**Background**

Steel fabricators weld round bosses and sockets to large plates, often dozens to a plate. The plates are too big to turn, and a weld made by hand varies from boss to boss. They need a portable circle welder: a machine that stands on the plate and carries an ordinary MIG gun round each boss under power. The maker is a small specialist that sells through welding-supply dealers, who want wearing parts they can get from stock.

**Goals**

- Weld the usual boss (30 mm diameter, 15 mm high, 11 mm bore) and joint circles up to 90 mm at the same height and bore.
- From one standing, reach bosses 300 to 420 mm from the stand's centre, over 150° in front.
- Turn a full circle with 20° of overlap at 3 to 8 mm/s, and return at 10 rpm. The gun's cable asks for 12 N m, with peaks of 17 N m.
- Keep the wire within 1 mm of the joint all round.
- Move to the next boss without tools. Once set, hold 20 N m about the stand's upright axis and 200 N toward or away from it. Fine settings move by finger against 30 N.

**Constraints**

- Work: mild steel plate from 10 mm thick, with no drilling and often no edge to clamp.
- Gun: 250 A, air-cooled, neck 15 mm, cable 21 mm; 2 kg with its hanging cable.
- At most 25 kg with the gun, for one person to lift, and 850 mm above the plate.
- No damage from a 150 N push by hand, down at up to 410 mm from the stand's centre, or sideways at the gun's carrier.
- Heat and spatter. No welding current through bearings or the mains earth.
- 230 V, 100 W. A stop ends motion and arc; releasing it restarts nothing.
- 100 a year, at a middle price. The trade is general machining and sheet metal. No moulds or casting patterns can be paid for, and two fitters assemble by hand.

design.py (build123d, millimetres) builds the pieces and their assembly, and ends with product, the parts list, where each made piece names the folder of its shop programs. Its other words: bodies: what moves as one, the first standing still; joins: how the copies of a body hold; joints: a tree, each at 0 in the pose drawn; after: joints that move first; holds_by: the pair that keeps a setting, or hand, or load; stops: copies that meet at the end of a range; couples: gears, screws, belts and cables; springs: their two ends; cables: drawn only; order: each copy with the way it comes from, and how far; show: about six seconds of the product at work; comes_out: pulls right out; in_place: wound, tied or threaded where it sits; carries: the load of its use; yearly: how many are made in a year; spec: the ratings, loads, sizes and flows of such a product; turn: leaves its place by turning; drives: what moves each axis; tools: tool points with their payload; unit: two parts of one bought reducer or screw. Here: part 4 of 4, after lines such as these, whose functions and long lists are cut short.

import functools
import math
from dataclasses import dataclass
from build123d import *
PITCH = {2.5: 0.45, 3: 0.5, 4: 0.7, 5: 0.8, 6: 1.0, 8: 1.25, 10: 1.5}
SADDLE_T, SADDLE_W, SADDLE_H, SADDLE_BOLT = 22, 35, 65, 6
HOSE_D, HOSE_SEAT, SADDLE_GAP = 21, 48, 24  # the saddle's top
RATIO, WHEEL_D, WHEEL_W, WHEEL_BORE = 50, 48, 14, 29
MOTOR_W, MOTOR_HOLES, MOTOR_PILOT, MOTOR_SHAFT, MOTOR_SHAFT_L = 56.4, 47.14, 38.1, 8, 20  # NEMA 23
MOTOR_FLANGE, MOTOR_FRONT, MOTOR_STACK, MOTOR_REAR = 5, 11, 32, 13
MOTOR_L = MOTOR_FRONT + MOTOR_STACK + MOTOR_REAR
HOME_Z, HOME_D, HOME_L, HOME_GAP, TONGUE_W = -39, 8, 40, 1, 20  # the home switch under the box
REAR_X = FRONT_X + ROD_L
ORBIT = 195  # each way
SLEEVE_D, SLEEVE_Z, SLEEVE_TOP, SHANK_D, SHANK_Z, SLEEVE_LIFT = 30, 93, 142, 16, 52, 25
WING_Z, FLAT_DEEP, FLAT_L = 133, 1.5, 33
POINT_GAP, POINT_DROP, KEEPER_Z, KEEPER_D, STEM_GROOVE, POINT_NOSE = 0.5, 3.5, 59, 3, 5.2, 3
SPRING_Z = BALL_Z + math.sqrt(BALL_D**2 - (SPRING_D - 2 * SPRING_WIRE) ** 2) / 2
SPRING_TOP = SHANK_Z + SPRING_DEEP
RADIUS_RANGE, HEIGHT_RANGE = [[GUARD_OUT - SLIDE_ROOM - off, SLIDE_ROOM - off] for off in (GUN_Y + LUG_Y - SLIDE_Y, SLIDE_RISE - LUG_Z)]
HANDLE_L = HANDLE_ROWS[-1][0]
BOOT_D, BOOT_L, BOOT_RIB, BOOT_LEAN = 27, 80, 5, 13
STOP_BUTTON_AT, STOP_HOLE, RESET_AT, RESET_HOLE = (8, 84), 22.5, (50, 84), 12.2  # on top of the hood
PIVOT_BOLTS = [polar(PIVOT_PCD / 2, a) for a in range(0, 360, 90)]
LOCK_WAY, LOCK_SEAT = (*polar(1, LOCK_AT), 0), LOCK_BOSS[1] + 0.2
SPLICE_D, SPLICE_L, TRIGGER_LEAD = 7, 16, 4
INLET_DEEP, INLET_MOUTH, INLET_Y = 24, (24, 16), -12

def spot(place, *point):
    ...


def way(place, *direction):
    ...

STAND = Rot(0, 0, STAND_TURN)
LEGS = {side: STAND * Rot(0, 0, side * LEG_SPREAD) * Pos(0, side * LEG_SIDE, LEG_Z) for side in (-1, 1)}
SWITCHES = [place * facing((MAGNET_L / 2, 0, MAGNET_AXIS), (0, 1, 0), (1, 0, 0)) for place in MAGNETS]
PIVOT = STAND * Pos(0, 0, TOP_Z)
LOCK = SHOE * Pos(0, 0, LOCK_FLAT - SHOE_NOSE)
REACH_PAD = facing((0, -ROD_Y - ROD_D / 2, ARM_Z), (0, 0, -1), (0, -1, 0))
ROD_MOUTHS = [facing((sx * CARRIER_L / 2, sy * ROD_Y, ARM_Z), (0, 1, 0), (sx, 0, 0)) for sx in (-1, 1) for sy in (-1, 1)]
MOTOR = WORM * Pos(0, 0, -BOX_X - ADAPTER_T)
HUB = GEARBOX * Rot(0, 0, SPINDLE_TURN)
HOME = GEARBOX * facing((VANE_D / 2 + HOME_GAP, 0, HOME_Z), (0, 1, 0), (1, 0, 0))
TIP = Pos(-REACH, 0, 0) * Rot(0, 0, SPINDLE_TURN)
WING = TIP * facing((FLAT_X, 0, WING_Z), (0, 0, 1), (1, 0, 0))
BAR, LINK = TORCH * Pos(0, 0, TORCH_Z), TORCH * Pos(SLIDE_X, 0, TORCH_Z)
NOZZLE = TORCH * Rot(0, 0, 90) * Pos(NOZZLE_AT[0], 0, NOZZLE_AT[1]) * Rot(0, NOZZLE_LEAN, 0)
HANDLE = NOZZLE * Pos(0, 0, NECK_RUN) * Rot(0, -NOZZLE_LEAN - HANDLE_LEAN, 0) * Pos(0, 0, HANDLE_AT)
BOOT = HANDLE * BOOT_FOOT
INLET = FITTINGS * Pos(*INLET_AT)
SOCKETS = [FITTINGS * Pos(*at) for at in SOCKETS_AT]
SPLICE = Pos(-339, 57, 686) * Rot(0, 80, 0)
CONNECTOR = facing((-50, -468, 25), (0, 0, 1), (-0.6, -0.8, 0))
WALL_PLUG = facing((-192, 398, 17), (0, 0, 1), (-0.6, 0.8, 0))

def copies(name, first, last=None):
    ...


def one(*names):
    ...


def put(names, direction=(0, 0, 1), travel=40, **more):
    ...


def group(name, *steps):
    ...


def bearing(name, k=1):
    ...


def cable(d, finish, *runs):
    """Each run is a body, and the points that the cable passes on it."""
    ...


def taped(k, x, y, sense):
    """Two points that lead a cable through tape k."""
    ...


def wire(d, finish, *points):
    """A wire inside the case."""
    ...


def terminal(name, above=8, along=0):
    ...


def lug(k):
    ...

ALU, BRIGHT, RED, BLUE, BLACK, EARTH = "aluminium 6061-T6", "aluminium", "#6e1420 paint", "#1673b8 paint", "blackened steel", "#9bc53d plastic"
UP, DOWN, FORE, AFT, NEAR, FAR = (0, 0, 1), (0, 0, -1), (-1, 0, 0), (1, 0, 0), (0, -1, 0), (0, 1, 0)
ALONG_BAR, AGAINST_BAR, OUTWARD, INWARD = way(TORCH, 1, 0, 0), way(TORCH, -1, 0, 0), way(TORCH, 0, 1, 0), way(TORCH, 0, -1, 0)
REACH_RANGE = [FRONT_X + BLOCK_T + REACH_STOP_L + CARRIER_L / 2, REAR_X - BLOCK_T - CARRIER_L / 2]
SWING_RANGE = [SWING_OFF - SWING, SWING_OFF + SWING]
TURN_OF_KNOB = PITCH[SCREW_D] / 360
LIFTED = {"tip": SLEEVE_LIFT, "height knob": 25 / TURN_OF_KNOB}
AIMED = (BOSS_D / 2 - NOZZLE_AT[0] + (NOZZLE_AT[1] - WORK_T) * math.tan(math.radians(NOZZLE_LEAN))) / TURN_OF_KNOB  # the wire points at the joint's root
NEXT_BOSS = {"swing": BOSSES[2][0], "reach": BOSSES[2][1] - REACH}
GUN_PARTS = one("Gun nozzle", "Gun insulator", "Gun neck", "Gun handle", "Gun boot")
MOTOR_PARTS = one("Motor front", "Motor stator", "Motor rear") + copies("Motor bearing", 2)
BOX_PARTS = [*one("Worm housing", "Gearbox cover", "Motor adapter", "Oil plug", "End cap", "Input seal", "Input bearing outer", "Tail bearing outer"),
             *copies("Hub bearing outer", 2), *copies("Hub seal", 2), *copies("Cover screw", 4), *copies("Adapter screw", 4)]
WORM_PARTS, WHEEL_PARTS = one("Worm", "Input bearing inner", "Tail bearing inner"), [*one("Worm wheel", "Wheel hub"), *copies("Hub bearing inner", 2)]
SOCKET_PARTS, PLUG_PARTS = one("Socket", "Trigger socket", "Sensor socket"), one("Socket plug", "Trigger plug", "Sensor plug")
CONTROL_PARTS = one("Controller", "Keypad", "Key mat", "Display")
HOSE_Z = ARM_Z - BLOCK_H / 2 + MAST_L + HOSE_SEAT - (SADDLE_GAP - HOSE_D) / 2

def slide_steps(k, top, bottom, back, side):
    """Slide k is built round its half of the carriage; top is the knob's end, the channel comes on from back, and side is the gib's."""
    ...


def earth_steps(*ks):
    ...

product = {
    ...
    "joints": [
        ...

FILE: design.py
        {"name": "tip", "type": "slide", "on": "spindle", "moves": "sleeve", "at": spot(TIP, 0, 0, WING_Z), "axis": UP, "range": [0, SLEEVE_LIFT],
         "after": {"tip lock": 90}, "holds_by": ["Wing screw-1", "Spindle-1"]},
        {"name": "point", "type": "turn-slide", "on": "sleeve", "moves": "point", "at": spot(TIP, 0, 0, KEEPER_Z), "axis": UP, "range": {"slide": [-POINT_DROP, POINT_GAP], "turn": [-ORBIT, ORBIT]},
         "after": {"tip": SLEEVE_LIFT}},  # it turns without end, and stands still in the boss while the sleeve turns
        *[{"name": name, "type": "screw", "on": on, "moves": moves, "at": spot(place, 0, 0, 5), "axis": way(place, 0, 0, 1), "pitch": PITCH[d], "range": [0, 360 * turns], "comes_out": True}
          for name, on, moves, place, d, turns in [("swing lock", "swivel", "swing lever", LOCK, 10, 7), ("reach lock", "swivel", "reach lever", REACH_PAD, 10, 8),
                                                   ("tip lock", "sleeve", "wing screw", WING, 5, 9)]],
        *[{"name": f"{side} magnet", "type": "hinge", "on": "stand", "moves": f"{side} magnet", "at": spot(place, 0, 0, 0), "axis": way(place, 0, 0, 1), "range": [0, 90],
           "holds_by": [f"Magnet rotor-{k}", f"Magnet face-{k}"]} for k, (side, place) in enumerate(zip(("left", "right"), SWITCHES), 1)],  # its own field holds it at each end
    ],
    "stops": [
        *[{"joint": "swing", "at": at, "between": ["Swivel body-1", "Stop pin-1"]} for at in SWING_RANGE],
        *[{"joint": "reach", "at": at, "between": [end, "Carrier-1"]} for at, end in zip(REACH_RANGE, one("Reach stop", "Rear block"))],
        {"joint": "radius", "at": RADIUS_RANGE[0], "between": ["Screw guard-1", "Thrust shim-2"]}, {"joint": "radius", "at": RADIUS_RANGE[1], "between": ["Cross carriage-1", "Thrust shim-1"]},
        {"joint": "height", "at": HEIGHT_RANGE[0], "between": ["Screw guard-2", "Thrust shim-3"]}, {"joint": "height", "at": HEIGHT_RANGE[1], "between": ["Cross carriage-1", "Thrust shim-4"]},
        {"joint": "tip", "at": 0, "between": ["Wing screw-1", "Spindle-1"]}, {"joint": "tip", "at": SLEEVE_LIFT, "between": ["Tip sleeve-1", "Spindle-1"]},
        {"joint": "point.slide", "at": -POINT_DROP, "between": ["Centring point-1", "Keeper screw-1"]}, {"joint": "point.slide", "at": POINT_GAP, "between": ["Centring point-1", "Tip liner-1"]},
    ],
    "couples": [
        {"follows": "worm", "drive": "orbit", "ratio": -RATIO, "between": ["Worm-1", "Worm wheel-1"], "unit": True},
        {"follows": "radius", "drive": "radius knob", "ratio": TURN_OF_KNOB, "between": ["Lead nut-1", "Lead screw-1"]},
        {"follows": "height", "drive": "height knob", "ratio": TURN_OF_KNOB, "between": ["Lead screw-2", "Lead nut-2"]},
    ],
    "springs": [{"copy": "Tip spring-1", "from": ["point", spot(TIP, 0, 0, SPRING_Z)], "to": ["sleeve", spot(TIP, 0, 0, SPRING_TOP)]}],
    # 1.2 N m x 50 x 40% is 24 N m, and 14 or more at full speed; the driver's current is set so that the wheel sees 17 at most, the gearbox's rating. The worm locks itself.
    "drives": [{"joint": "orbit", "by": ["Motor stator-1", "Motor rotor-1"], "rated": 12, "peak": 17, "speed": 60, "brake": False}],
    "tools": [{"on": "Gun nozzle-1", "at": spot(NOZZLE, 0, 0, -6), "payload_kg": 2}],
    "carries": [{"on": ["Gun holder-1"], "newtons": 20}],
    # Mains, 230 V 0.6 A: cord, inlet with its switch and 2 A fuse, three wires to the power supply; an earth wire to its own stud in the case floor.
    # Rear panel, hood and front panel each have their own earth wire to the floor. Stand and arm carry 48 V at most, lie at the work's potential, and are insulated from the case and from each other.
    # 48 V 2.3 A: power supply to the relay board, whose converter makes 24 V for the controller (0.2 A) and the relays.
    # The self-holding relay K1 hangs on the stop button on the hood. One of its contacts feeds the stepper driver with 48 V, the other K1's own rail with 24 V.
    # Motor, 2 A a phase: driver, four-pin socket, four-core lead along the torch cable. Step and direction, 24 V 10 mA: controller to driver, whose inputs' common is plus. There is no brake, encoder or fan.
    # Home switch, 24 V 10 mA: the controller's 24 V, 0 V and first input, three-pin socket, three-core lead along the torch cable. It switches plus, as K1 does: the inputs' common is 0 V.
    # The controller's second input watches K1's rail: it stops the pulses as K1 drops, and keeps their count through a stop or a power cut.
    # Before each weld it zeroes the count on the vane's middle edge; an edge that comes late or not at all is a stall, and ends motion and arc.
    # Gun trigger: the dry contact of K2, two-pin socket, two-core lead. The controller switches K2, whose coil hangs on K1's rail, so the stop button ends motion and arc until reset is pressed.
    # Welding current, wire and gas: the torch cable, from a welding set of its own. The three thin leads hang in a loop beside the case, which gives for the whole reach.
    "cables": [
        cable(HOSE_D, "#3c3c38 rubber", ("gun", (spot(BOOT, 0, 0, BOOT_L), way(BOOT, 0, 0, 1)), taped(2, 0, 0, 1)[1]),
              ("arm", (-357, 46, 496), (-375, 60, 554), (-382, 60, 606), *taped(0, 0, 0, 1), (-333, 60, 718), (-286, 60, 740), (-200, 58, 752), *taped(1, 0, 0, 1), (0, 32, 762),
               ((REAR_X - 20, 0, HOSE_Z), AFT), ((REAR_X + SADDLE_T + 5, 0, HOSE_Z), AFT), (318, -10, 690)),
              ("stand", (353, -30, 626), (372, -60, 541), (366, -90, 450), (335, -125, 360), (279, -170, 245), (210, -215, 143), (131, -275, 75), (54, -350, 38),
               (spot(CONNECTOR, 0, 0, 0), way(CONNECTOR, 0, 0, 1)))),
        cable(6, "black rubber", ("swivel", (spot(SOCKETS[0], 0, 0, 36), AFT), (146, 62, 674), (142, 108, 642), (104, 136, 598), (40, 142, 584)),
              ("arm", (-16, 140, 620), (-34, 136, 690), (-46, 120, 748), (-68, 80, 762), *taped(1, 13.6, 0, -1), (-198, 72, 747), (-282, 74, 735), (-328, 74, 713), *taped(0, 13.6, 0, -1),
               (-377, 75, 604), (-372, 77, 552), (-372, 76, 518), (-390, 62, 501), (-411, 34, 520), (spot(MOTOR, MOTOR_W / 2, -12, MOTOR_REAR + 6 - MOTOR_L), NEAR))),
        cable(TRIGGER_LEAD, "black rubber", ("swivel", (spot(SOCKETS[1], 0, 0, 36), AFT), (138, 92, 678), (134, 124, 646), (102, 148, 602), (40, 151, 584)),
              ("arm", (-22, 148, 620), (-42, 140, 690), (-53, 120, 744), (-72, 76, 755), *taped(1, 11.8, -4.9, -1), (-210, 56, 739), (-249, 56, 734), (-291, 56, 717), (-314, 56, 703), (-322, 56, 692),
               *[(spot(SPLICE, 0, 0, end * SPLICE_L / 2), way(SPLICE, 0, 0, -1)) for end in (1, -1)], taped(0, 11.8, -4.9, -1)[1], (-370, 69, 604), (-364, 70, 552), (-356, 60, 494)),
              ("gun", *taped(2, 15.4, 0, -1), spot(BOOT, 18, 0, 30), spot(HANDLE, 17.5, 0, HANDLE_L))),
        cable(3, "black rubber", ("swivel", (spot(SOCKETS[2], 0, 0, 36), AFT), (138, 50, 648), (136, 96, 628), (102, 126, 595), (40, 133, 584)),
              ("arm", (-10, 133, 620), (-27, 131, 690), (-40, 119, 752), (-64, 82, 768), *taped(1, 11.7, 4.4, -1), (-198, 72, 753), (-284, 74, 741), (-333, 74, 718), *taped(0, 11.7, 4.4, -1),
               (-383, 75, 604), (-376, 83, 566), (-362, 85, 538), (-330, 68, 518), (-284, 54, 512), (-256, 38, 511), (-251, 15, 511), (spot(HOME, 0, 0, HOME_L), FORE))),
        cable(7, "black rubber", ("swivel", (spot(INLET, 0, INLET_Y, 50), AFT), (200, 86, 602), (285, 90, 535), (326, 86, 455), (305, 84, 410), (250, 82, 405), (190, 82, 424), (150, 84, 412)),
              ("stand", (130, 100, 340), (130, 160, 215), (170, 260, 75), (180, 322, 10), (75, 305, 4), (-52, 308, 4), (-112, 338, 4), (spot(WALL_PLUG, 0, 0, 0), way(WALL_PLUG, 0, 0, 1)))),
        *[wire(2.5, colour, (58, 80, z), (48, 84, z), (42, 95, z), (28, 100, z), (2, 98, z), (-18, 84, z), (-24, 70, z), (-24, 58.5, z)) for colour, z in [("brown plastic", 62), ("blue plastic", 52), (EARTH, 42)]],
        wire(2.5, EARTH, (58, 66, 30), (49, 64, 26), (48, 60, 16), (54, 52, 7), lug(0)),
        wire(2.5, EARTH, lug(1), (47, 31, 10), (54, 40, 20), (66, 41, 24), (76, 33, 24), lug(4)),
        wire(2.5, EARTH, lug(2), (-39, 97, 8), (-52, 94, 24), (-57, 88, 48), (-46, 98, 72), (-58, 96, 98), (-61, 90, 118), (-55, 87, 128), lug(6)),
        wire(2.5, EARTH, lug(3), (-50, 81, 7), (-63, 87, 16), (-74, 92, 29), lug(5)),
        wire(4, "red plastic", (-24, 58.5, 84), (-24, 72, 88), (-18, 76, 104), (-8, 58, 114), (-4, -10, 112), (6, -42, 88), terminal("supply", 30), terminal("supply")),
        wire(4, "red plastic", terminal("driver"), terminal("driver", 40), (34, -32, 82), (30, -18, 98), (25, -5, 92), (25, -4, 78)),
        wire(4, "grey plastic", terminal("control"), terminal("control", 40), (8, -70, 92), (-4, -52, 108), (-16, -40, 110), (-29, -38, 110)),
        wire(4, "grey plastic", (-29, 30, 110), (-16, 30, 121), (4, 44, 122), (20, 62, 108), (25, 68, 92), (25, 68, 78)),
        wire(5, "black plastic", (25, 16, 78), (26, 18, 90), (38, 28, 100), (54, 35, 100.5), (68.5, 36, 100.5)),
        wire(3, "yellow plastic", terminal("trigger"), terminal("trigger", 18), (54, -30, 62), (50, 10, 78), (50, 50, 88), (56, 66, 98), (68.5, 70, 100.5)),
        wire(3, "grey plastic", (68.5, 32, 67.5), (60, 30, 69), (57, 20, 86), (50, 8, 102), (32, 2, 112), (6, 4, 121), (-14, 4, 121), (-29, 4, 110)),
        *[wire(2, "orange plastic", terminal("buttons", 8, y), terminal("buttons", 16, y), (56, y - 68, 72), (50, -40, 104 + y), (46, 10, 116 + y), (42, 54, 114 + y), (32, 79, 100 + y),
               (STOP_BUTTON_AT[0] + 9, STOP_BUTTON_AT[1], 98 + y)) for y in (5.7, 1.9)],
        *[wire(2, "white plastic", terminal("buttons", 8, y), terminal("buttons", 16, y), (58, y - 68, 76), (56, -42, 120 + y), (54, 10, 126 + y), (52, 54, 125 + y),
               (RESET_AT[0], RESET_AT[1] - 5, 123 + y)) for y in (-1.9, -5.7)],
    ],
    "order": [
        group("welder",
              put("Column-1"), put("Left leg-1", way(STAND, 0, -1, 0)), put("Right leg-1", way(STAND, 0, 1, 0)), put("Top plate-1"),
              *[put(f"Nut strip-{k}", way(place, 1, 0, 0), 110) for k, place in enumerate(LEGS.values(), 1)], put(copies("Foot plate", 2)), put(copies("Leg screw", 8), UP, 20),
              *[put([f"Magnet {part}-{k}" for part in ("body", "face", "rotor")], DOWN, 60) for k in (1, 2)],
              put(copies("Foot screw", 8), UP, 20), put(copies("Warning label", 2), UP, 20), put("Bonding screw-1", way(LEGS[1], 0, -1, 0), 20),
              put("Pivot-1"), *[{"put": [f"Pivot screw-{k}"], "path": [[0, 0, -25], way(STAND, 6 * x, 6 * y, 0)]} for k, (x, y) in enumerate(PIVOT_BOLTS, 1)], put("Stop pin-1"),
              put(bearing("Lower"), UP, 80), put("Drum key-1", way(PIVOT, 1, 0, 0)), put("Brake drum-1", UP, 70),
              group("swivel", put("Swivel body-1"), put(bearing("Swivel"), DOWN, 90), put("Circlip-1", DOWN, 70)),
              put("@swivel", UP, 100), put("Pivot nut-1"),
              put("Lock shoe-1", LOCK_WAY), put("Lock boss-1", LOCK_WAY), put(copies("Boss screw", 2), LOCK_WAY), put("Lever-1", LOCK_WAY), put("Swivel insulator-1"),
              group("carrier", put("Carrier-1"), *[put(f"Rod bush-{k}", way(place, 0, 0, 1), 50) for k, place in enumerate(ROD_MOUTHS, 1)], put("Lock block-1")),
              put("@carrier"), put(copies("Insulating bush", 4), UP, 50), put(copies("Carrier washer", 4)), put(copies("Carrier screw", 4), UP, 60),
              group("gearbox",
                    put([*BOX_PARTS, *WORM_PARTS, *WHEEL_PARTS]),
                    group("mount", put("Mount plate-1"), put(copies("Mount dowel", 2), AFT), put("Home switch-1", AFT), put("Switch nut-1", FORE), put("Switch nut-2", AFT)),
                    put("@mount", AFT), put(copies("Gearbox nut", 4)[1::2]), put(copies("Gearbox nut", 4)[::2], DOWN), put(copies("Gearbox screw", 4), AFT),
                    put("Front block-1", AFT), put(copies("Block screw", 2), AFT), put("Reach stop-1", AFT),
                    group("motor", put([*MOTOR_PARTS, "Motor rotor-1"]), put("Shaft sleeve-1", AFT), put("Motor key-1", FAR)), put("@motor", FORE), put(copies("Motor screw", 4), FORE, 70),
                    put(copies("Rod", 2), AFT), put(copies("Clamp screw", 2))),
              put("@gearbox", FORE, 320), put("Rear block-1", AFT), put(copies("Clamp screw", 3, 4), DOWN), put("Lock pad-1", NEAR), put("Lever-2", NEAR),
              group("spindle", put("Spindle-1"), put("Home vane-1", UP, 90), put("Vane screw-1", way(HUB, 1, 0, 0), 20), put("Spindle key-1", way(HUB, 1, 0, 0))),
              put("@spindle", DOWN, 80), put("Collar-1"), put("Collar screw-1"),
              group("torch",
                    put("Cross carriage-1"), put("Lead nut-1", INWARD), put("Screw guard-1", INWARD), put(copies("Guide bush", 2), INWARD), put(copies("Guide bush", 3, 4), OUTWARD),
                    put("Lead nut-2"), put("Screw guard-2"), put(copies("Guide bush", 5, 6)), put(copies("Guide bush", 7, 8), DOWN),
                    *slide_steps(1, OUTWARD, INWARD, AGAINST_BAR, UP), *slide_steps(2, UP, DOWN, ALONG_BAR, OUTWARD),
                    put("Link plate-1", AGAINST_BAR), put(copies("Link screw", 2), AGAINST_BAR), put(copies("Link spacer", 2), ALONG_BAR), put("Torch bar-1", ALONG_BAR), put(copies("Bar screw", 2), AGAINST_BAR),
                    put("Tilt bracket-1", ALONG_BAR), put(copies("Bracket screw", 2), ALONG_BAR), put("Gun holder-1", ALONG_BAR),
                    put(one("Tilt pivot screw", "Tilt washer"), AGAINST_BAR), put("Tilt lock screw-1", AGAINST_BAR)),
              put("@torch", DOWN, 160), put("Clamp screw-5", INWARD),
              group("tip", put("Tip sleeve-1"), put("Tip liner-1", DOWN), put("Tip spring-1", DOWN, 50), put("Thrust ball-1", DOWN), put("Centring point-1", DOWN), put("Keeper screw-1", way(TIP, 0, 1, 0), 20)),
              put("@tip", DOWN), put("Wing screw-1", way(WING, 0, 0, 1)),
              put("Gun liner-1", ALONG_BAR), put(GUN_PARTS, ALONG_BAR, 80), put("Gun liner-2", ALONG_BAR), put("Gun cap-1", ALONG_BAR), put(copies("Cap screw", 2), ALONG_BAR),
              group("case",
                    put("Case floor-1"), put(copies("Standoff", 4) + copies("Driver nut", 2), DOWN), put(copies("Post nut", 4)), *earth_steps(1, 2, 3, 4),
                    put("Power supply-1"), put(copies("Supply screw", 2), DOWN), put("Stepper driver-1"), put(copies("Driver screw", 2), UP, 90), put("Relay board-1"), put("Converter-1"), put(copies("Board screw", 4)),
                    put("Case frame-1", FORE), put("Case frame-2", AFT), put(copies("Floor screw", 4), DOWN),
                    group("front", put("Front panel-1"), *earth_steps(6), put(CONTROL_PARTS, FORE, 70), put(copies("Controller screw", 4), AFT, 70)), put("@front", FORE, 70), put(copies("Panel screw", 4), FORE),
                    group("rear", put("Rear panel-1"), *earth_steps(5), put(["Mains inlet-1", *SOCKET_PARTS], AFT, 60), put([*copies("Socket nut", 3), *copies("Inlet screw", 2)], FORE, 60)),
                    put("@rear", AFT, 60), put(copies("Panel screw", 5, 8), AFT),
                    group("hood", put("Case hood-1"), *earth_steps(7), put(one("Stop button", "Reset button"), UP, 60), put(one("Stop button nut", "Reset button nut"), DOWN, 60)),
                    put("@hood", UP, 140), put(copies("Hood screw", 2), NEAR), put(copies("Hood screw", 3, 4), FAR)),
              put(copies("Case post", 4)), put("@case"), put(copies("Post washer", 4), DOWN), put(copies("Post screw", 4), DOWN, 60),
              put("Mast-1", AFT), put(copies("Mast screw", 2), AFT), put("Saddle-1"), put(copies("Saddle screw", 2), UP, 80), put(["Cord plug-1", *PLUG_PARTS], AFT)),
        put("Work plate-1"), put(copies("Boss", 6)), put("Offcut-1"), put("@welder", UP, 60), put(one("Torch connector", "Mains plug", "Lead splice")),
        {"put": copies("Cable tape", 3), "in_place": "wound"},
    ],
    "show": [
        {"move": {"radius knob": AIMED}, "seconds": 0.3},
        {"move": {"orbit": -ORBIT}, "seconds": 0.7},
        {"move": {"orbit": ORBIT}, "seconds": 2.2, "steady": True},
        {"move": {"orbit": 0}, "seconds": 0.7},
        {"move": {"swing lock": 45, "reach lock": 45, "tip lock": 90, "height knob": LIFTED["height knob"], "radius knob": 15 / TURN_OF_KNOB}, "seconds": 0.5},
        {"move": {"tip": SLEEVE_LIFT}, "seconds": 0.3},
        {"move": NEXT_BOSS, "seconds": 0.9},
        {"move": {"tip": 0, "radius knob": 0}, "seconds": 0.3},
        {"move": {"swing lock": 0, "reach lock": 0, "tip lock": 0, "height knob": 0}, "seconds": 0.3},
        {"move": {"radius knob": AIMED}, "seconds": 0.2},
        {"move": {"orbit": -ORBIT}, "seconds": 0.7},
    ],
    "spec": {"grams": 20000, "volts": 230, "watts": 100,
             "loads": [{"joint": "orbit", "newton_metres": 17}, {"joint": "swing", "newton_metres": 20}, {"joint": "reach", "newtons": 200},
                       {"on": "Spindle-1", "newtons": 150, "way": FAR, "at": spot(BAR, 0, 0, 0)}, {"on": "Front block-1", "newtons": 150, "way": DOWN}],
             "work": [{"drive": f"{name} knob", "by": "finger", "out": name, "travel": high - low, "newtons": 30} for name, (low, high) in [("radius", RADIUS_RANGE), ("height", HEIGHT_RANGE)]]},
}
